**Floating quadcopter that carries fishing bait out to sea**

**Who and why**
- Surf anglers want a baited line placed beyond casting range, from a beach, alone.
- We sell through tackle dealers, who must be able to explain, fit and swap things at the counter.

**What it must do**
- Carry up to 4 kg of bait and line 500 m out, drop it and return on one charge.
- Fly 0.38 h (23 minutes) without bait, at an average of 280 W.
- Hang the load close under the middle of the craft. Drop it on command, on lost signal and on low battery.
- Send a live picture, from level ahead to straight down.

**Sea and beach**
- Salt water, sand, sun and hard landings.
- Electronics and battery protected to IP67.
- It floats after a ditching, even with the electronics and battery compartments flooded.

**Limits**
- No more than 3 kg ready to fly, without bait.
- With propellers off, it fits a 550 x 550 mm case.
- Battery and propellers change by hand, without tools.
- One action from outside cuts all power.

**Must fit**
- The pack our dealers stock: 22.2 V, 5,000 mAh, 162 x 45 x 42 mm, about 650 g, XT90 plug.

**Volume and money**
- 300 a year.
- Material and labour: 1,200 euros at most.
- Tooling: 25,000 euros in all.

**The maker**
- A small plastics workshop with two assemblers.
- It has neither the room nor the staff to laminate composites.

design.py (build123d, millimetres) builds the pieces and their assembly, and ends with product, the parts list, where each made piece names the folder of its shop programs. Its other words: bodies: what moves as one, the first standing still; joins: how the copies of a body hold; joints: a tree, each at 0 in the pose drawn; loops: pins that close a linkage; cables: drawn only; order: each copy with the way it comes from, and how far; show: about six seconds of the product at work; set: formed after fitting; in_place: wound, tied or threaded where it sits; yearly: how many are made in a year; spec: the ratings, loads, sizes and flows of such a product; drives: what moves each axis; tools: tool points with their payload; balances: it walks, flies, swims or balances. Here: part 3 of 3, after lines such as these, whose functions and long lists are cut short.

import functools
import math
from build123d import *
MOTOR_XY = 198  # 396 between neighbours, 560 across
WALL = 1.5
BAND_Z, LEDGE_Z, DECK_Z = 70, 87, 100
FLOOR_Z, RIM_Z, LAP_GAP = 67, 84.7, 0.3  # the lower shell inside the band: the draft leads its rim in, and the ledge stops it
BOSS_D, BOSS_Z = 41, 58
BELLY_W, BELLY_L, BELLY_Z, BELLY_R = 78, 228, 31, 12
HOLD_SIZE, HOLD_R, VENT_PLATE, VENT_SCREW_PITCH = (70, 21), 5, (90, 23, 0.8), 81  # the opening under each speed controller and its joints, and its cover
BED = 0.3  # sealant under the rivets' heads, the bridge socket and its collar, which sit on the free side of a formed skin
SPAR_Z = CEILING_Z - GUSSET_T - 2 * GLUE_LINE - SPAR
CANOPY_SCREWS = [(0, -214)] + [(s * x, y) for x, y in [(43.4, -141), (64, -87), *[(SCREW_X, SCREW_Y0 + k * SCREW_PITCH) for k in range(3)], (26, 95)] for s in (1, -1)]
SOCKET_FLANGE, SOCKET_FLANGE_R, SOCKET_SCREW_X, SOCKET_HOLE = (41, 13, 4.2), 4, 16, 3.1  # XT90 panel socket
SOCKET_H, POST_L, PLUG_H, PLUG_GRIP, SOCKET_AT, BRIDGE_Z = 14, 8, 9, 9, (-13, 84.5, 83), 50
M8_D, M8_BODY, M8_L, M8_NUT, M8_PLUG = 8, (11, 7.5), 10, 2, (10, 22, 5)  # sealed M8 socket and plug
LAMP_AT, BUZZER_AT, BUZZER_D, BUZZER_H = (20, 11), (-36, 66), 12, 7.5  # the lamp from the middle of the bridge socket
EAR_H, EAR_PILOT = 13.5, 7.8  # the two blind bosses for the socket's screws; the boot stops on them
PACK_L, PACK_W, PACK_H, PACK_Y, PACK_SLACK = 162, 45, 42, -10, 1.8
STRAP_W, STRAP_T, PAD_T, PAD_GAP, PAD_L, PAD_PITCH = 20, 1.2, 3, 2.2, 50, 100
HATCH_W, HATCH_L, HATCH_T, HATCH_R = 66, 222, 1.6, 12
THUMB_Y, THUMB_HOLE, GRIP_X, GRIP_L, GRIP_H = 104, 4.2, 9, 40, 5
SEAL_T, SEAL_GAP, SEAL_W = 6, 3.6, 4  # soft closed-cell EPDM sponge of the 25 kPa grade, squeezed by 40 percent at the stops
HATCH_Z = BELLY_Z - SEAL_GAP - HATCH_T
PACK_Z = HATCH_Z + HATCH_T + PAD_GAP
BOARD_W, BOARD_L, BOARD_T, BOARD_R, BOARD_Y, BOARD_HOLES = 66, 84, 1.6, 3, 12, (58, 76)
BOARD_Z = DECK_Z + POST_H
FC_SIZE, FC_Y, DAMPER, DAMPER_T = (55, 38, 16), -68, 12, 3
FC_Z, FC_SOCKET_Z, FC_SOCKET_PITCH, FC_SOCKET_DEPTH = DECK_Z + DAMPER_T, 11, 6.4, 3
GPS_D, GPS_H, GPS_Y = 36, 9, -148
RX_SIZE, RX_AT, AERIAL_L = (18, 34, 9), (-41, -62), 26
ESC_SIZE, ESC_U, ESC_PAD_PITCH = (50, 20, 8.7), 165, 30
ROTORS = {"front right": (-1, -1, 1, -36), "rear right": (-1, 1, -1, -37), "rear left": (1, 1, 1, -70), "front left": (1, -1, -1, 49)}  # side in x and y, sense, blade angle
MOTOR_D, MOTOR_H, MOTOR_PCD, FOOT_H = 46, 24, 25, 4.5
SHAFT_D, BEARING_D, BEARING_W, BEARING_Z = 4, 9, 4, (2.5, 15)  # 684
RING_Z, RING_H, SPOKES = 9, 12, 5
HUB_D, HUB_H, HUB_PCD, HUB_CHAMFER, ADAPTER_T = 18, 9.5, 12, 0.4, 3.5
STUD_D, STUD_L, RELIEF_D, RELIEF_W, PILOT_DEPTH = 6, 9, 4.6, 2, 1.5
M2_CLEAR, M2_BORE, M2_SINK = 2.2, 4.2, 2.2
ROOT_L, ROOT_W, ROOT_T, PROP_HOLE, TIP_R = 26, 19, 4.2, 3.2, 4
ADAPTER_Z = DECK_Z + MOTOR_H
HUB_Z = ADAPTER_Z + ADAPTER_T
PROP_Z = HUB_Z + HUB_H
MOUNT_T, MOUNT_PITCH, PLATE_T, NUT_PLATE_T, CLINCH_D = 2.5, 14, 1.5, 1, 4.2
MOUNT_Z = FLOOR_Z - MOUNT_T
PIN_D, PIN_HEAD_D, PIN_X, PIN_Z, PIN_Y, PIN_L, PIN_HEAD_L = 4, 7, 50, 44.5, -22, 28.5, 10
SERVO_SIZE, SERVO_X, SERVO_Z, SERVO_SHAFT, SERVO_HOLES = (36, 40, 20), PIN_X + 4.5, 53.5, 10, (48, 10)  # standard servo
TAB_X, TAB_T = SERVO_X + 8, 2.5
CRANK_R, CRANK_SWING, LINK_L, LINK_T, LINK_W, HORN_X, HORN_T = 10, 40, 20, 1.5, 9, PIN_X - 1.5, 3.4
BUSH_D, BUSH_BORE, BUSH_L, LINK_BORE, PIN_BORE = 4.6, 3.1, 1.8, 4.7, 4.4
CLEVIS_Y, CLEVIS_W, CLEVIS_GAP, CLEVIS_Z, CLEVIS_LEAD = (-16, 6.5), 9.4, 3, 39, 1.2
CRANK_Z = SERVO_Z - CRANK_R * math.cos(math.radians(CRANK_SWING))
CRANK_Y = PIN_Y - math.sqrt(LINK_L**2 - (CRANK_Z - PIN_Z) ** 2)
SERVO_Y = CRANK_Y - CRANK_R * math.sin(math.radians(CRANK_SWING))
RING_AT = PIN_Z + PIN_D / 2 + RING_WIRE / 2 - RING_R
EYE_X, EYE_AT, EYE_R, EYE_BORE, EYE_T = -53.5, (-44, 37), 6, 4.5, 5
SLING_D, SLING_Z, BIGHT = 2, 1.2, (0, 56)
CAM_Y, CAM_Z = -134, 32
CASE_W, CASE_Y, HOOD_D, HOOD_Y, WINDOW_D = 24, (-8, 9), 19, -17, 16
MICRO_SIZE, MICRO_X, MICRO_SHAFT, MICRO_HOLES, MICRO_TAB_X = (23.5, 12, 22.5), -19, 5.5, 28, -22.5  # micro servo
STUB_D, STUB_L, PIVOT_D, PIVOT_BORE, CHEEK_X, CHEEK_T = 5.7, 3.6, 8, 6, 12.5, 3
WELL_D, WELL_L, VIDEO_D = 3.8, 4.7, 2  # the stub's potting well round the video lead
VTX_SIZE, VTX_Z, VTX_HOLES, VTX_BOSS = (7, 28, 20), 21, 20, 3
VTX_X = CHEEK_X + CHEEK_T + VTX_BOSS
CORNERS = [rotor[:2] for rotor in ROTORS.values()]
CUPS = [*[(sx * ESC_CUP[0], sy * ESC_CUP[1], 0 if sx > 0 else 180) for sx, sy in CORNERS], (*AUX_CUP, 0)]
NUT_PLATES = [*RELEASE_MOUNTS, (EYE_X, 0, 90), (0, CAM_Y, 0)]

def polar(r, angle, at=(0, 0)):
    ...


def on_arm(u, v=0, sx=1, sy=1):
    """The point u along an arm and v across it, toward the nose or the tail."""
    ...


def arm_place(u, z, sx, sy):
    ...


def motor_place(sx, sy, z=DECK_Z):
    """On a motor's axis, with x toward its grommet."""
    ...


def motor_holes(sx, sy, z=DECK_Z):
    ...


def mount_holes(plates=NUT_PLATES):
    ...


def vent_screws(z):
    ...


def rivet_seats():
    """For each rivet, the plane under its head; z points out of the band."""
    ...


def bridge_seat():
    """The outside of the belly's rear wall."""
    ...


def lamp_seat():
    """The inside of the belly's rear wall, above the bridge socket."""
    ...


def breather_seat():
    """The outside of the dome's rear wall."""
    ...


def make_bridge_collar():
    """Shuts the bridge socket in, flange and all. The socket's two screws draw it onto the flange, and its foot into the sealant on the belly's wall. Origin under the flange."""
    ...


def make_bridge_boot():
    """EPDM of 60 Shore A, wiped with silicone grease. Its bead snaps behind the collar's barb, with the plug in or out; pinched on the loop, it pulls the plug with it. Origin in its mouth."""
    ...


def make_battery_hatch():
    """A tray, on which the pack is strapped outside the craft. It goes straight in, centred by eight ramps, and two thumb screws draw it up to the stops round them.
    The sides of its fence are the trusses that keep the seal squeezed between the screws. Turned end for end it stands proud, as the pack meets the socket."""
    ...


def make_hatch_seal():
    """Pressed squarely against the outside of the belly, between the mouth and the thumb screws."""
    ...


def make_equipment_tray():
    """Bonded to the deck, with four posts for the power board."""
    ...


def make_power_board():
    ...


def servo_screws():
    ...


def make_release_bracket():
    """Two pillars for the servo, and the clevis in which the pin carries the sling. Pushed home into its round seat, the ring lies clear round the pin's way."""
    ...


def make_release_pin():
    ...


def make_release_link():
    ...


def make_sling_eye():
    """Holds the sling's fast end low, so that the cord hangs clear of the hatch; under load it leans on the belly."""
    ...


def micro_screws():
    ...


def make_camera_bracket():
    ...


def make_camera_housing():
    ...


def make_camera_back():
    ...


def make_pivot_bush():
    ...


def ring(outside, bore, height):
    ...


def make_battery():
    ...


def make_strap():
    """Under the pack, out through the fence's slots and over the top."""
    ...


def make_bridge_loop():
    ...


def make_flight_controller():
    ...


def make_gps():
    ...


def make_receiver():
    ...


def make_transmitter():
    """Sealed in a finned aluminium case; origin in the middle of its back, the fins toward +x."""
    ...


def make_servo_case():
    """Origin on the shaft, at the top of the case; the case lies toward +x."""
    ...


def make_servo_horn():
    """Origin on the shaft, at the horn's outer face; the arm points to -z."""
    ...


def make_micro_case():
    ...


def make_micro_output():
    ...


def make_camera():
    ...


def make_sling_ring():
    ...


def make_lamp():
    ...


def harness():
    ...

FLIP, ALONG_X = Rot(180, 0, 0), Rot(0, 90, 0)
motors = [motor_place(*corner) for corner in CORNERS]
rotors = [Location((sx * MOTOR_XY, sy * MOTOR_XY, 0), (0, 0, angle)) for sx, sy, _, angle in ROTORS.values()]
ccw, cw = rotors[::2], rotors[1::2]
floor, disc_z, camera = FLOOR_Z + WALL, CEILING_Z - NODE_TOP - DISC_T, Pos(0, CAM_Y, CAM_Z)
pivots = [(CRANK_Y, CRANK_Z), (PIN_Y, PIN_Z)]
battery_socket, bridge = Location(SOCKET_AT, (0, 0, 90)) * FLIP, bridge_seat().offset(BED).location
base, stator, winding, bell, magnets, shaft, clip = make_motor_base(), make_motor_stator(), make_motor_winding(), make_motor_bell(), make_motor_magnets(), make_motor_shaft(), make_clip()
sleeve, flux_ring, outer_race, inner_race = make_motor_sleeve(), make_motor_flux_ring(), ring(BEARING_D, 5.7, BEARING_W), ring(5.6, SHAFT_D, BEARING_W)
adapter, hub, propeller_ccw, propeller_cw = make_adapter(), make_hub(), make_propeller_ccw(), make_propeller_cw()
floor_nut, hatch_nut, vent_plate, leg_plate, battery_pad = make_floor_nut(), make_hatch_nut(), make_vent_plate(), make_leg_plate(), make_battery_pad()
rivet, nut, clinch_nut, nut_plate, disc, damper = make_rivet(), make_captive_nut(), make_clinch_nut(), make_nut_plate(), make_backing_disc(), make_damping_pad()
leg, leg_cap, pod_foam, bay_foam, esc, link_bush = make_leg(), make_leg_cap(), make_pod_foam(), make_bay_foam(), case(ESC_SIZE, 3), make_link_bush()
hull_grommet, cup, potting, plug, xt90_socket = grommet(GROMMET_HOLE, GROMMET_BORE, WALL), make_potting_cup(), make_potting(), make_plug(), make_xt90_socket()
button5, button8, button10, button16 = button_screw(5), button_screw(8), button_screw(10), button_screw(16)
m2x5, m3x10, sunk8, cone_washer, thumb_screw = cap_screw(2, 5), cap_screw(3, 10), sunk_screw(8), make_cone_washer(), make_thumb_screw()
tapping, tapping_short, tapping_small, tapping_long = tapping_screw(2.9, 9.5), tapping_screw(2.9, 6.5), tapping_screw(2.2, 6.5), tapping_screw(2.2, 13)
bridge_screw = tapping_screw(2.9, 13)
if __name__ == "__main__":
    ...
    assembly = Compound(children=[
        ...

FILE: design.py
        *[motor_place(*corner, disc_z) * disc for corner in CORNERS],  # Backing disc
        *[hole * FLIP * button10 for corner in CORNERS for hole in motor_holes(*corner, disc_z)],  # Motor screw
        *[at * base for at in motors],  # Motor base
        *[at * stator for at in motors],  # Motor stator
        *[at * winding for at in motors],  # Motor winding
        *[at * sleeve for at in motors],  # Motor sleeve
        *[at * Pos(0, 0, z) * outer_race for at in motors for z in BEARING_Z],  # Motor bearing outer ring
        *[at * Pos(0, 0, DECK_Z + z) * inner_race for at in rotors for z in BEARING_Z],  # Motor bearing inner ring
        *[at * Pos(0, 0, DECK_Z) * shaft for at in rotors],  # Motor shaft
        *[at * Pos(0, 0, DECK_Z + BEARING_Z[0] - 0.6) * clip for at in rotors],  # Motor clip
        *[at * Pos(0, 0, DECK_Z) * bell for at in rotors],  # Motor bell
        *[at * Pos(0, 0, DECK_Z + RING_Z) * flux_ring for at in rotors],  # Motor flux ring
        *[at * Pos(0, 0, DECK_Z) * magnets for at in rotors],  # Motor magnets
        *[at * Pos(0, 0, ADAPTER_Z) * adapter for at in ccw],  # Silver adapter
        *[at * Pos(0, 0, ADAPTER_Z) * adapter for at in cw],  # Gold adapter
        *[at * Pos(*polar(HUB_PCD / 2, 90 * k), HUB_Z - M2_SINK) * m2x5 for at in rotors for k in range(4)],  # Adapter screw
        *[at * Pos(0, 0, HUB_Z) * hub for at in ccw],  # Silver hub
        *[at * Pos(0, 0, HUB_Z) * hub for at in cw],  # Gold hub
        *[at * Pos(0, 0, PROP_Z) * propeller_ccw for at in ccw],  # Propeller CCW
        *[at * Pos(0, 0, PROP_Z) * propeller_cw for at in cw],  # Propeller CW
        *[at * Pos(s * HUB_PCD / 2, 0, PROP_Z + ROOT_T) * m3x10 for at in rotors for s in (1, -1)],  # Propeller screw
        *[arm_place(ESC_U, FLOOR_Z, *corner) * esc for corner in CORNERS],  # Speed controller
        *[arm_place(ESC_U + s * ESC_PAD_PITCH / 2, SPAR_Z - DAMPER_T, *corner) * damper for corner in CORNERS for s in (1, -1)],  # Damping pad
        *[arm_place(ESC_U, FLOOR_Z - VENT_PLATE[2], *corner) * vent_plate for corner in CORNERS],  # Vent plate
        *[at * FLIP * floor_nut for at in vent_screws(floor)],  # Floor nut
        *[at * FLIP * button5 for at in vent_screws(FLOOR_Z - VENT_PLATE[2])],  # Vent screw
        Pos(0, BOARD_Y, DECK_Z) * make_equipment_tray(),  # Equipment tray-1
        Pos(0, BOARD_Y, BOARD_Z) * make_power_board(),  # Power board-1
        *[Pos(sx * BOARD_HOLES[0] / 2, BOARD_Y + sy * BOARD_HOLES[1] / 2, BOARD_Z + BOARD_T) * tapping_short for sx, sy in CORNERS],  # Tray screw
        *[Pos(sx * (FC_SIZE[0] - DAMPER) / 2, FC_Y + sy * (FC_SIZE[1] - DAMPER) / 2, DECK_Z) * damper for sx, sy in CORNERS],  # Damping pad
        Pos(0, FC_Y, FC_Z) * make_flight_controller(),  # Flight controller-1
        Pos(0, GPS_Y, DECK_Z) * make_gps(),  # Satellite receiver-1
        Pos(*RX_AT, DECK_Z) * make_receiver(),  # Radio receiver-1
        lamp_seat() * Pos(0, 0, -1) * make_lamp(),  # Status lamp-1
        Pos(*BUZZER_AT, DECK_Z) * ring(BUZZER_D, 0, BUZZER_H),  # Buzzer-1
        battery_socket * xt90_socket,  # Battery socket-1
        *[battery_socket * Pos(s * SOCKET_SCREW_X, 0, SOCKET_FLANGE[2]) * tapping for s in (1, -1)],  # Socket screw
        battery_socket * Pos(0, 0, SOCKET_H) * plug,  # Battery plug-1
        bridge * xt90_socket,  # Bridge socket-1
        bridge * make_bridge_collar(),  # Bridge collar-1
        *[bridge * Pos(s * SOCKET_SCREW_X, 0, -BED - WALL) * FLIP * bridge_screw for s in (1, -1)],  # Bridge screw

        bridge * Pos(0, 0, SOCKET_H) * plug,  # Bridge plug-1
        bridge * Pos(0, 0, SOCKET_H + PLUG_H) * make_bridge_loop(),  # Bridge loop-1
        bridge * Pos(0, 0, EAR_H) * make_bridge_boot(),  # Bridge boot-1
        *[Pos(0, PACK_Y + s * PAD_PITCH / 2, HATCH_Z + HATCH_T) * battery_pad for s in (1, -1)],  # Battery pad
        Pos(0, PACK_Y, PACK_Z) * make_battery(),  # Battery-1
        Pos(0, PACK_Y, PACK_Z) * make_strap(),  # Battery strap-1
        Pos(0, 0, HATCH_Z) * make_battery_hatch(),  # Battery hatch-1
        Pos(0, 0, BELLY_Z - (SEAL_GAP + SEAL_T) / 2) * make_hatch_seal(),  # Hatch seal-1
        *[Pos(0, s * THUMB_Y, HATCH_Z) * FLIP * thumb_screw for s in (1, -1)],  # Thumb screw
        *[Location((x, y, floor), (0, 0, turn)) * nut_plate for x, y, turn in NUT_PLATES],  # Nut plate
        *[Pos(x, y, floor + NUT_PLATE_T) * clinch_nut for x, y in mount_holes()],  # Clinch nut
        *[motor_place(*corner, BOSS_Z + WALL + PLATE_T) * clinch_nut for corner in CORNERS],  # Clinch nut
        *[Pos(x, y, MOUNT_Z) * FLIP * button8 for x, y in mount_holes()],  # Bracket screw
        Location() * make_release_bracket(),  # Release bracket-1
        Pos(SERVO_X, SERVO_Y, SERVO_Z) * make_servo_case(),  # Release servo-1
        Location((HORN_X, SERVO_Y, SERVO_Z), (CRANK_SWING, 0, 0)) * make_servo_horn(),  # Release horn-1
        *[Pos(TAB_X + TAB_T, y, z) * ALONG_X * tapping for y, z in servo_screws()],  # Servo screw
        Location((PIN_X, PIN_Y, PIN_Z), (-90, 0, 0)) * make_release_pin(),  # Release pin-1
        Plane((HORN_X - (BUSH_L + LINK_T) / 2, (CRANK_Y + PIN_Y) / 2, (CRANK_Z + PIN_Z) / 2), x_dir=(0, PIN_Y - CRANK_Y, PIN_Z - CRANK_Z), z_dir=(1, 0, 0)).location * make_release_link(),  # Release link-1
        *[Pos(HORN_X - BUSH_L, y, z) * ALONG_X * link_bush for y, z in pivots],  # Link bush
        *[Pos(HORN_X - BUSH_L, y, z) * Rot(0, -90, 0) * button5 for y, z in pivots],  # Link screw
        Location((PIN_X, 0, RING_AT), (90, 0, 0)) * make_sling_ring(),  # Sling ring-1
        Pos(EYE_X, 0, FLOOR_Z) * make_sling_eye(),  # Sling eye-1
        camera * make_camera_bracket(),  # Camera bracket-1
        camera * make_micro_case(),  # Tilt servo-1
        camera * make_micro_output(),  # Tilt spline-1
        *[camera * Pos(MICRO_TAB_X - 1.5, y, z) * Rot(0, -90, 0) * tapping_small for y, z in micro_screws()],  # Tilt servo screw
        camera * Pos(CHEEK_X + CHEEK_T, 0, 0) * Rot(0, -90, 0) * make_pivot_bush(),  # Pivot bush-1
        camera * make_camera_housing(),  # Camera housing-1
        camera * make_camera(),  # Camera-1
        camera * make_camera_back(),  # Camera back-1
        camera * Pos(0, HOOD_Y + 1.2, 0) * Rot(90, 0, 0) * ring(WINDOW_D, 0, 1),  # Camera window-1
        camera * Pos(CASE_W / 2 + STUB_L - WELL_L, 0, 0) * ALONG_X * ring(WELL_D - 0.04, VIDEO_D, WELL_L),  # Camera potting-1
        camera * Pos(VTX_X, 0, VTX_Z) * make_transmitter(),  # Video transmitter-1
        *[camera * Pos(VTX_X + VTX_SIZE[0], s * VTX_HOLES / 2, VTX_Z) * ALONG_X * tapping_long for s in (1, -1)],  # Transmitter screw
    ])


# ================================================================ product
def copies(name, count, first=1):
    return [f"{name}-{k}" for k in range(first, first + count)]


def put(names, way, travel):
    """One step for each of the copies; they all come from the same side."""
    return [{"put": [name], "from": list(way), "travel": travel} for name in ([names] if isinstance(names, str) else names)]


def group(name, first, steps):
    return {"group": name, "steps": [{"put": [first]}, *steps]}


def made(folder, material, finish):
    return {"folder": folder, "material": material, "finish": finish}


def unit(name, material, finish, grams, threads=()):
    return {"bought": name, "material": material, "finish": finish, "grams": grams, **({"threads": list(threads)} if threads else {})}


def thread(male, d, pitch, start, end):
    return {"male": male, "d": d, "pitch": pitch, "from": list(start), "to": list(end)}


def rotor_copies(k):
    """The copies of rotor k: the motor's fixed and turning parts, then adapter, its screws, hub, propeller and its screws."""
    colour, hand, n = ("Silver", "CCW", (k + 1) // 2) if k % 2 else ("Gold", "CW", k // 2)
    fixed = [f"Motor {part}-{k}" for part in ("base", "stator", "winding", "sleeve")] + copies("Motor bearing outer ring", 2, 2 * k - 1)
    turning = [f"Motor {part}-{k}" for part in ("bell", "flux ring", "magnets", "shaft", "clip")] + copies("Motor bearing inner ring", 2, 2 * k - 1)
    return fixed, turning, f"{colour} adapter-{n}", copies("Adapter screw", 4, 4 * k - 3), f"{colour} hub-{n}", f"Propeller {hand}-{n}", copies("Propeller screw", 2, 2 * k - 1)


ABOVE, BELOW, PORT, STARBOARD, AHEAD, ASTERN = (0, 0, 1), (0, 0, -1), (1, 0, 0), (-1, 0, 0), (0, -1, 0), (0, 1, 0)
HULL, NYLON, FOAM, BLUE, STEEL = "#1b2433 plastic", "#1d1f22 plastic", "#d9dcd6 foam", "#2f9be0 paint", "stainless steel"
ALUMINIUM, STAINLESS = "aluminium 6061-T6", "stainless steel 316"
MOTOR = "waterproof brushless outrunner motor 4008, 380 rpm/V, 22.2 V 25 A, with two 684 stainless bearings"
SERVO, MICRO, BRIDGE = "waterproof standard servo 6 V 1.5 N m with aluminium horn", "waterproof micro servo 6 V 0.2 N m", "XT90-S anti-spark bridge plug 90 A"
OUTLET = "M8 four-pole panel socket IP68 with a moulded lead and its nut"
ROTOR_PARTS = {name: rotor_copies(k) for k, name in enumerate(ROTORS, 1)}
SCREWS, RIVETS = len(CANOPY_SCREWS), len(rivet_seats())
STUD_THREAD = [thread(True, STUD_D, 1, (0, 0, ADAPTER_T + RELIEF_W), (0, 0, ADAPTER_T + STUD_L))]
HUB_THREAD = [thread(False, STUD_D, 1, (0, 0, 0), (0, 0, HUB_H))]
MOUNTS = [f"Motor mount {hand}-{n}" for n in (1, 2) for hand in ("CCW", "CW")]
ARMS = [Vector(*on_arm(1, 0, *corner)) - Vector(*on_arm(0, 0, *corner)) for corner in CORNERS]

product = {
    "name": "Fishing bait-drop quadcopter",
    "yearly": 300,
    "balances": True,
    "pieces": {
        "Upper shell": made("upper_shell", "ASA", HULL),
        "Lower shell": made("lower_shell", "ASA", HULL),
        "Canopy": made("canopy", "ASA", "#2b3a5a plastic"),
        "Spar hub": made("spar_hub", "PA12", NYLON),
        "Gusset": made("gusset", STAINLESS, STEEL),
        "Motor mount CCW": made("motor_mount_ccw", "PA12", NYLON),
        "Motor mount CW": made("motor_mount_cw", "PA12", NYLON),
        "Riser": made("riser", "PA12", NYLON),
        "Potting cup": made("potting_cup", "PA12", NYLON),
        "Bridge collar": made("bridge_collar", "PA12", NYLON),
        "Bridge boot": made("bridge_boot", "rubber EPDM", "black rubber"),
        "Bay roof": made("bay_roof", "ABS", "#8a8f96 plastic"),
        "Canopy gasket": made("canopy_gasket", "foam", "black rubber"),
        "Hatch seal": made("hatch_seal", "foam", "black rubber"),
        "Battery pad": made("battery_pad", "foam", "black rubber"),
        "Damping pad": made("damping_pad", "foam", "grey rubber"),
        "Foam core": made("foam_core", "foam", FOAM),
        "Waist foam": made("waist_foam", "foam", FOAM),
        "Tail foam": made("tail_foam", "foam", FOAM),
        "Pod foam": made("pod_foam", "foam", FOAM),
        "Nose foam": made("nose_foam", "foam", FOAM),
        "Chin foam": made("chin_foam", "foam", FOAM),
        "Bay foam": made("bay_foam", "foam", FOAM),
        "Leg": made("leg", "foam", "#1e272b rubber"),
        "Leg cap": made("leg_cap", "ASA", "#151b1c plastic"),
        "Captive nut": made("captive_nut", STAINLESS, STEEL),
        "Floor nut": made("floor_nut", STAINLESS, STEEL),
        "Hatch nut": made("hatch_nut", STAINLESS, STEEL),
        "Vent plate": made("vent_plate", "aluminium 5052-H32", "#14161a paint"),
        "Leg plate": made("leg_plate", "aluminium 5052-H32", "aluminium"),
        "Backing disc": made("backing_disc", "aluminium 5052-H32", "aluminium"),
        "Nut plate": made("nut_plate", "aluminium 5052-H32", "aluminium"),
        "Silver adapter": {**made("silver_adapter", ALUMINIUM, "aluminium"), "threads": STUD_THREAD},
        "Gold adapter": {**made("gold_adapter", ALUMINIUM, "gold"), "threads": STUD_THREAD},
        "Silver hub": {**made("silver_hub", ALUMINIUM, "aluminium"), "threads": HUB_THREAD},
        "Gold hub": {**made("gold_hub", ALUMINIUM, "gold"), "threads": HUB_THREAD},
        "Equipment tray": made("equipment_tray", "PA12", NYLON),
        "Power board": made("power_board", "FR4", "green"),
        "Battery hatch": made("battery_hatch", "PA12", NYLON),
        "Release bracket": made("release_bracket", "PA12", NYLON),
        "Release pin": made("release_pin", STAINLESS, STEEL),
        "Release link": made("release_link", "acetal (POM)", "white plastic"),
        "Link bush": made("link_bush", STAINLESS, STEEL),
        "Sling eye": made("sling_eye", "PA12", NYLON),
        "Camera bracket": made("camera_bracket", "PA12", NYLON),
        "Camera housing": made("camera_housing", "PA12", NYLON),
        "Camera back": made("camera_back", "PA12", NYLON),
        "Pivot bush": made("pivot_bush", "phosphor bronze", "bronze"),
        "Spar": unit("carbon-fibre square tube 20 x 20 x 1, cut to length", "carbon fibre", "#17191c plastic", 26),
        **{f"Propeller {hand}": unit(f"carbon-fibre propeller 15 x 5.5 inch {hand}, balanced", "carbon fibre", "#35476e plastic", 24) for hand in ("CCW", "CW")},
        "Motor base": unit(MOTOR, ALUMINIUM, "aluminium", 12, [thread(False, 3, 0.5, (*polar(MOTOR_PCD / 2, 45 + 90 * k), 0), (*polar(MOTOR_PCD / 2, 45 + 90 * k), FOOT_H)) for k in range(4)]),
        "Motor stator": unit(MOTOR, "electrical steel M270-35A", "#14181a paint", 38),
        "Motor winding": unit(MOTOR, "copper", "#6e2f1e paint", 32),
        "Motor sleeve": unit(MOTOR, "PVC", "black plastic", 0.3),
        "Motor bearing outer ring": unit(MOTOR, "stainless steel 420", STEEL, 0.7),
        "Motor bearing inner ring": unit(MOTOR, "stainless steel 420", STEEL, 0.3),
        "Motor shaft": unit(MOTOR, "stainless steel 420", STEEL, 2.4),
        "Motor clip": unit(MOTOR, "stainless spring steel 301", STEEL, 0.1),
        "Motor bell": unit(MOTOR, ALUMINIUM, "#121416 paint", 7, [thread(False, 2, 0.4, (*polar(HUB_PCD / 2, 90 * k), MOTOR_H), (*polar(HUB_PCD / 2, 90 * k), MOTOR_H - 4.2)) for k in range(4)]),
        "Motor flux ring": unit(MOTOR, "steel DC01", "#121416 paint", 16),
        "Motor magnets": unit(MOTOR, "sintered steel", "nickel", 10),
        "Speed controller": unit("resin-sealed brushless speed controller 40 A 22.2 V", "resin", "#20242a plastic", 28),
        "Flight controller": unit("flight controller 5 V, 216 MHz, with two gyroscopes, two accelerometers, compass and barometer", "ABS", "#d86a1e plastic", 36),
        "Satellite receiver": unit("resin-sealed satellite receiver with compass 5 V", "resin", "white plastic", 20),
        "Radio receiver": unit("2.4 GHz ten-channel radio receiver 5 V with two aerials", "ABS", "#2a2d30 plastic", 10),
        "Video transmitter": unit("5.8 GHz video transmitter 5 V 1.5 W, resin-sealed in a finned case", ALUMINIUM, "#14161a paint", 9),
        "Buzzer": unit("sealed piezo buzzer 12 x 7.5, 5 V", "PBT-GF30", "black plastic", 1.5),
        "Camera": unit("720p camera module 19 x 19, 5 V", "ABS", "black plastic", 8),
        "Camera window": unit("glass window 16 x 1", "glass", "clear", 0.5),
        "Battery": unit("lithium polymer battery 6S 22.2 V 5000 mAh 45C with balance lead", "PVC", "#1c4f9c plastic", 641),
        "Battery plug": unit("XT90 plug 90 A on the battery's leads", "PA6", "yellow plastic", 10),
        "Battery socket": unit("XT90 panel socket 90 A with plain holes", "PA6", "yellow plastic", 10),
        "Bridge socket": unit("XT90 panel socket 90 A with plain holes, for the bridge plug", "PA6", "yellow plastic", 11),
        "Bridge plug": unit(BRIDGE, "PA6", "yellow plastic", 9),
        "Bridge loop": unit(BRIDGE, "copper", "red plastic", 5),
        "Battery strap": unit("hook-and-loop strap 20 x 250", "fabric", "black fabric", 3),
        "Release servo": unit(SERVO, "PA6-GF30", "#23262b plastic", 52),
        "Release horn": unit(SERVO, ALUMINIUM, "#a02020 paint", 4, [thread(False, 3, 0.5, (0, 0, -CRANK_R), (HORN_T, 0, -CRANK_R))]),
        "Tilt servo": unit(MICRO, "PA6-GF30", "#23262b plastic", 13),
        "Tilt spline": unit(MICRO, "brass C360", "brass", 1),
        "Sling ring": unit("solid stainless fishing ring 18 mm", STAINLESS, STEEL, 0.8),
        "Breather": unit("self-adhesive breather vent 9 mm, porous membrane on a PET ring", "PET", "white plastic", 0.1),
        "Hull rivet": {**unit("soft-set blind rivet 3.2 x 8", "aluminium 5052-H32", "#101214 paint", 0.3), "set": True},
        "Hull grommet": unit("rubber grommet 7 x 9 x 1.5", "rubber EPDM", "black rubber", 0.3),
        "Potting": unit("polyurethane potting resin, poured round the leads", "resin", "grey plastic", 0.4),
        "Riser potting": unit("polyurethane potting resin, poured round the main leads", "resin", "grey plastic", 1),
        "Camera potting": unit("polyurethane potting resin, poured round the video lead", "resin", "grey plastic", 0.05),
        "Outlet": unit(OUTLET, "PA6-GF30", "black plastic", 3, [thread(True, M8_D, 1, (0, 0, 0), (0, 0, -M8_L))]),
        "Outlet nut": unit(OUTLET, STAINLESS, STEEL, 0.5, [thread(False, M8_D, 1, (0, 0, 0), (0, 0, -M8_NUT))]),
        "Outlet plug": unit("M8 four-pole cable plug IP68", "PA6-GF30", "black plastic", 3, [thread(False, M8_D, 1, (0, 0, 0), (0, 0, M8_PLUG[2]))]),
        "Thumb screw": unit("knurled thumb screw M3 x 10, plastic head on a stainless shank", STAINLESS, "black plastic", 1.7, [thread(True, 3, 0.5, (0, 0, 0), (0, 0, -10))]),
        "Status lamp": {"bought": "LED 5", "finish": "green plastic"},
        "Canopy washer": unit("cone washer for an M3 countersunk screw, 9 across, blue anodised", ALUMINIUM, BLUE, 0.25),
        # These machine screws have a nylon locking patch, which is not drawn
        **{name: {"bought": size, "material": STAINLESS, "finish": STEEL} for name, size in {
            "Motor screw": "ISO7380 M3x10", "Bracket screw": "ISO7380 M3x8", "Propeller screw": "ISO4762 M3x10", "Adapter screw": "ISO4762 M2x5", "Link screw": "ISO7380 M3x5", "Clinch nut": "CLINCH M3",
            "Canopy screw": "ISO10642 M3x8", "Leg screw": "ISO7380 M3x16", "Vent screw": "ISO7380 M3x5", "Bridge screw": "TAPPING 2.9x13", "Socket screw": "TAPPING 2.9x9.5", "Servo screw": "TAPPING 2.9x9.5",
            "Tray screw": "TAPPING 2.9x6.5", "Tilt servo screw": "TAPPING 2.2x6.5", "Transmitter screw": "TAPPING 2.2x13"}.items()},
    },
    "bodies": {
        "frame": ["Lower shell-1"],
        **{f"{name} rotor": [*turning, adapter, *fixings, hub, blades, *screws] for name, (_, turning, adapter, fixings, hub, blades, screws) in ROTOR_PARTS.items()},
        "crank": ["Release horn-1", "Link bush-1", "Link screw-1"],
        "link": ["Release link-1"],
        "pin": ["Release pin-1", "Link bush-2", "Link screw-2"],
        "camera": ["Tilt spline-1", "Camera housing-1", "Camera-1", "Camera back-1", "Camera window-1", "Camera potting-1"],
    },
    "joins": [
        # The lap is filled with adhesive; once that has set, each rivet's tail is drawn up behind the lower shell
        ["Upper shell-1", "Lower shell-1", "glue"], *[[name, "Lower shell-1", "stake"] for name in copies("Hull rivet", RIVETS)],
        *[[f"Spar-{k}", other, "glue"] for k, mount in enumerate(MOUNTS, 1) for other in ("Spar hub-1", mount, *copies("Gusset", 2))], *[[name, "Spar hub-1", "glue"] for name in copies("Gusset", 2)],
        *[[name, "Upper shell-1", "glue"] for name in [*copies("Captive nut", SCREWS), *MOUNTS, "Gusset-2", *copies("Potting cup", len(CUPS)), "Riser-1", "Equipment tray-1"]],
        *[[name, "Lower shell-1", "glue"] for name in [*copies("Hatch nut", 2), *copies("Floor nut", 8), *copies("Nut plate", 4), *copies("Leg plate", 4), "Bay roof-1", "Nose foam-1", "Chin foam-1", *copies("Bay foam", 2), "Status lamp-1"]],
        *[[f"{a}-{k}", f"{b}-{k}", "glue"] for a, b in (("Pod foam", "Backing disc"), ("Leg", "Leg cap")) for k in range(1, 5)],
        *[[f"Potting-{k}", f"Potting cup-{k}", "glue"] for k in range(1, len(CUPS) + 1)],
        *[[foam, f"Spar-{k}", "glue"] for foam, spars in (("Foam core-1", (1, 4)), ("Waist foam-1", (3, 4)), ("Waist foam-2", (1, 2)), ("Tail foam-1", (2, 3))) for k in spars],
        ["Riser-1", "Bay roof-1", "glue"], ["Riser potting-1", "Riser-1", "glue"], ["Pivot bush-1", "Camera bracket-1", "glue"], *[[f"Camera {part}-1", "Camera housing-1", "glue"] for part in ("window", "back", "potting")],
        *[[f"Clinch nut-{k}", f"Nut plate-{(k + 1) // 2}", "press"] for k in range(1, 9)],
        *[[f"Clinch nut-{8 + k}", f"Leg plate-{k}", "press"] for k in range(1, 5)],
        # Bedded in a sealant that peels off for service, and that covers the bridge socket's posts inside the bay
        ["Bridge socket-1", "Lower shell-1", "glue"], ["Tilt spline-1", "Camera housing-1", "glue"], *[[name, "Bridge socket-1", "glue"] for name in copies("Bridge screw", 2)],
        *[["Bridge collar-1", name, "glue"] for name in ("Lower shell-1", "Bridge socket-1")],
        # Self-adhesive, or on double-sided tape
        *[[pad, f"{other}-{k}", "glue"] for k in range(1, 5) for pad in copies("Damping pad", 2, 2 * k - 1) for other in ("Spar", "Speed controller")],
        *[[pad, other, "glue"] for pad in copies("Damping pad", 4, 9) for other in ("Upper shell-1", "Flight controller-1")],
        *[[name, "Upper shell-1", "glue"] for name in ("Radio receiver-1", "Satellite receiver-1", "Buzzer-1", "Canopy gasket-1")],
        ["Breather-1", "Canopy-1", "glue"], ["Breather-2", "Bay roof-1", "glue"], *[[name, "Battery hatch-1", "glue"] for name in ("Hatch seal-1", *copies("Battery pad", 2))],
        # The strap closes by hook and loop, and the plugs hold by their spring contacts
        *[["Battery strap-1", name, "tie"] for name in ("Battery-1", "Battery hatch-1")], ["Battery plug-1", "Battery socket-1", "press"], ["Bridge plug-1", "Bridge socket-1", "press"],
        ["Bridge boot-1", "Bridge collar-1", "snap"],
    ],
    "joints": [
        *[{"name": f"{name} rotor", "type": "hinge", "on": "frame", "moves": f"{name} rotor", "at": [sx * MOTOR_XY, sy * MOTOR_XY, DECK_Z + MOTOR_H / 2], "axis": [0, 0, sense]} for name, (sx, sy, sense, _) in ROTORS.items()],
        {"name": "release", "type": "hinge", "on": "frame", "moves": "crank", "at": [SERVO_X, SERVO_Y, SERVO_Z], "axis": [-1, 0, 0], "range": [0, 2 * CRANK_SWING]},
        {"name": "link", "type": "hinge", "on": "crank", "moves": "link", "at": [HORN_X - BUSH_L / 2, CRANK_Y, CRANK_Z], "axis": [1, 0, 0]},
        {"name": "pin", "type": "slide", "on": "frame", "moves": "pin", "at": [PIN_X, CLEVIS_Y[0] / 2, PIN_Z], "axis": [0, -1, 0]},
        {"name": "camera tilt", "type": "hinge", "on": "frame", "moves": "camera", "at": [0, CAM_Y, CAM_Z], "axis": [1, 0, 0], "range": [0, 90]},
    ],
    "loops": [{"between": ["link", "pin"], "at": [HORN_X - BUSH_L / 2, PIN_Y, PIN_Z], "axis": [1, 0, 0]}],
    "drives": [
        *[{"joint": f"{name} rotor", "by": [f"Motor stator-{k}", f"Motor magnets-{k}"], "rated": 0.35, "peak": 0.5, "speed": 42000} for k, name in enumerate(ROTORS, 1)],
        {"joint": "release", "by": ["Release servo-1", "Release horn-1"], "rated": 0.5, "peak": 1.5, "speed": 300},
        {"joint": "camera tilt", "by": ["Tilt servo-1", "Tilt spline-1"], "rated": 0.07, "peak": 0.2, "speed": 500},
    ],
    "tools": [{"on": "Release bracket-1", "at": [0, 0, SLING_Z], "payload_kg": 4}],
    # Rails. 22.2 V, 80 A peak: battery > battery socket > bridge plug (the stop: pulled, it cuts everything) > shunt and five fuses on the power board; leads of 12 AWG, plus beside minus.
    #   5 V, 3 A and 6 V, 3 A: the two step-down converters of the power board, behind a 3 A fuse.
    #   The pack has no protection board: the flight controller reads its voltage, and at 21.6 V sounds the buzzer, drops the bait and flies home.
    # Each rotor motor (20 A peak): its 40 A speed controller, by three phase leads; that by a 16 AWG pair from its 30 A fuse and a signal lead from the flight controller.
    # Flight controller: 5 V with the current and voltage signals by a six-core lead; its servo rail takes 6 V by a pair. Status lamp and buzzer: a pair each from its outputs.
    # Release and tilt servos: 6 V and pulse from that rail, each by an M8 socket in the floor. Satellite receiver and radio receiver: 5 V and signal from the flight controller.
    # Video transmitter: 5 V from the board, behind a 1 A resettable fuse, by the third M8 socket; it feeds the camera by the lead through the tilt axis. There are no brakes, encoders or fans.
    # Outside the two dry chambers no pole is bare: the bridge plug lies in its boot, and the joints at the speed controllers are soldered and sealed in adhesive heat-shrink.
    # Grey leads have several cores in one jacket. The heat-shrink and the small leads' plugs are not drawn
    "cables": harness(),
    "order": [
        # The lower hull, with its three sockets' leads taped to the floor and its main leads standing out of the riser
        {"put": ["Lower shell-1"]},
        *[step for k in range(1, 5) for step in (group(f"nut plate {k}", f"Nut plate-{k}", put(copies("Clinch nut", 2, 2 * k - 1), ABOVE, 10)), *put(f"@nut plate {k}", ABOVE, 40))],
        *[step for k in range(1, 5) for step in (group(f"leg plate {k}", f"Leg plate-{k}", put(f"Clinch nut-{8 + k}", ABOVE, 10)), *put(f"@leg plate {k}", ABOVE, 40))],
        *put([*copies("Hatch nut", 2), *copies("Floor nut", 8), *copies("Outlet", 3), "Chin foam-1", "Nose foam-1", *copies("Bay foam", 2)], ABOVE, 60), *put(copies("Outlet nut", 3), BELOW, 40),
        *put(["Bridge socket-1", "Bridge collar-1"], bridge_seat().z_dir, 30), *put([*copies("Bridge screw", 2), "Status lamp-1"], -bridge_seat().z_dir, 15),
        group("roof", "Bay roof-1", put(["Breather-2", "Riser-1", "Battery socket-1", *copies("Socket screw", 2)], BELOW, 40)), *put("@roof", ABOVE, 50),
        # The upper hull is built upside down and wired while it lies open; all its leads are pushed up through the deck before the two are closed
        group("frame", "Spar hub-1", [*[step for k, (mount, way) in enumerate(zip(MOUNTS, ARMS), 1) for step in put([f"Spar-{k}", mount], way, 25)],
                                      *put("Gusset-1", BELOW, 10), *put("Gusset-2", ABOVE, 10)]),
        group("upper hull", "Upper shell-1", [
            *put(copies("Hull grommet", 4), ABOVE, 10), *put([*copies("Captive nut", SCREWS), "@frame", *copies("Backing disc", 4)], BELOW, 40),
            *[{"put": [*fixed, *turning], "from": ABOVE, "travel": 20} for fixed, turning, *_ in ROTOR_PARTS.values()],
            *put([*copies("Motor screw", 16), *copies("Pod foam", 4), "Foam core-1", *copies("Waist foam", 2), "Tail foam-1", *copies("Damping pad", 8), *copies("Speed controller", 4)], BELOW, 40)]),
        *put("@upper hull", ABOVE, 45),
        *[step for k, seat in enumerate(rivet_seats(), 1) for step in put(f"Hull rivet-{k}", seat.z_dir, 10)],
        *[step for k in range(1, 5) for step in (group(f"leg {k}", f"Leg cap-{k}", put(f"Leg-{k}", BELOW, 45)), *put(f"@leg {k}", BELOW, 30))],
        *put([*copies("Vent plate", 4), *copies("Vent screw", 8), *copies("Leg screw", 4)], BELOW, 70),
        *put(copies("Potting cup", len(CUPS)), ABOVE, 20), {"put": [*copies("Potting", len(CUPS)), "Riser potting-1"], "in_place": "poured"},
        *put(["Equipment tray-1", "Power board-1", *copies("Tray screw", 4), *copies("Damping pad", 4, 9), "Flight controller-1", "Radio receiver-1", "Satellite receiver-1", "Buzzer-1", "Canopy gasket-1"], ABOVE, 50),
        group("canopy", "Canopy-1", put("Breather-1", -breather_seat().z_dir, 10)), *put("@canopy", ABOVE, 50),
        *put([*copies("Canopy washer", SCREWS), *copies("Canopy screw", SCREWS)], ABOVE, 20),
        # Release and camera are screwed on and plugged in from outside
        group("release", "Release bracket-1", [
            *put("Sling ring-1", BELOW, 25), *put("Release pin-1", AHEAD, 26), {"put": ["Release servo-1", "Release horn-1"], "from": PORT, "travel": 40}, *put(copies("Servo screw", 4), PORT, 40),
            *put([*copies("Link bush", 2), "Release link-1", *copies("Link screw", 2)], STARBOARD, 15)]),
        *put(["@release", "Sling eye-1", "Camera bracket-1", *copies("Bracket screw", 8)], BELOW, 60),
        group("camera", "Camera housing-1", [*put("Camera window-1", AHEAD, 10), *put(["Camera-1", "Camera back-1"], ASTERN, 30), {"put": ["Camera potting-1"], "in_place": "poured"}]),
        {"put": ["@camera"], "path": [[-STUB_L - 0.05, 0, 0], [0, 0, -40]]},
        *put("Pivot bush-1", PORT, 15), *put("Video transmitter-1", BELOW, 45), *put(copies("Transmitter screw", 2), PORT, 15),
        {"put": ["Tilt servo-1", "Tilt spline-1"], "from": STARBOARD, "travel": 25}, *put(copies("Tilt servo screw", 2), STARBOARD, 25), *put(copies("Outlet plug", 3), BELOW, 35),
        # The pack is strapped to its tray, plugged in while the bay is empty, and lifted straight in
        group("tray", "Battery hatch-1", [*put(["Hatch seal-1", *copies("Battery pad", 2), "Battery-1"], ABOVE, 45), {"put": ["Battery strap-1"], "in_place": "wound"}]),
        *put(["Battery plug-1", "@tray", *copies("Thumb screw", 2)], BELOW, 50),
        *[step for name, (_, _, adapter, fixings, hub, blades, screws) in ROTOR_PARTS.items()
          for step in (*put([adapter, *fixings], ABOVE, 25), group(f"{name} propeller", hub, put([blades, *screws], ABOVE, 20)), *put(f"@{name} propeller", ABOVE, 25))],
        {"put": ["Bridge plug-1", "Bridge loop-1"], "from": list(bridge_seat().z_dir), "travel": 20}, *put("Bridge boot-1", bridge_seat().z_dir, 45),
    ],
    "show": [
        {"move": {f"{name} rotor": 720 for name in ROTORS}, "seconds": 1.5, "steady": True},
        {"move": {**{f"{name} rotor": 2160 for name in ROTORS}, "camera tilt": 90}, "seconds": 1.5, "steady": True},
        {"move": {**{f"{name} rotor": 3240 for name in ROTORS}, "release": 2 * CRANK_SWING}, "seconds": 1.2, "steady": True},
        {"move": {**{f"{name} rotor": 4680 for name in ROTORS}, "release": 0, "camera tilt": 0}, "seconds": 1.8, "steady": True},
    ],
    "spec": {
        "grams": 1720 + 651, "volts": 22.2, "watts": 280, "run_hours": 0.38, "ip": 67,  # the electronics chamber, the battery bay and the bridge plug in its boot; hull and motors run wet
        "work": [{"drive": "release", "by": "motor", "out": "pin", "travel": 12.8, "newtons": 22, "rated": 500}],  # the pin's friction under 4 kg
        "loads": [{"on": "Release pin-1", "newtons": 39, "way": BELOW, "at": [PIN_X, 0, PIN_Z]}, {"on": "Sling eye-1", "newtons": 39, "way": BELOW, "at": [EYE_AT[0], 0, EYE_AT[1]]}],
    },
}
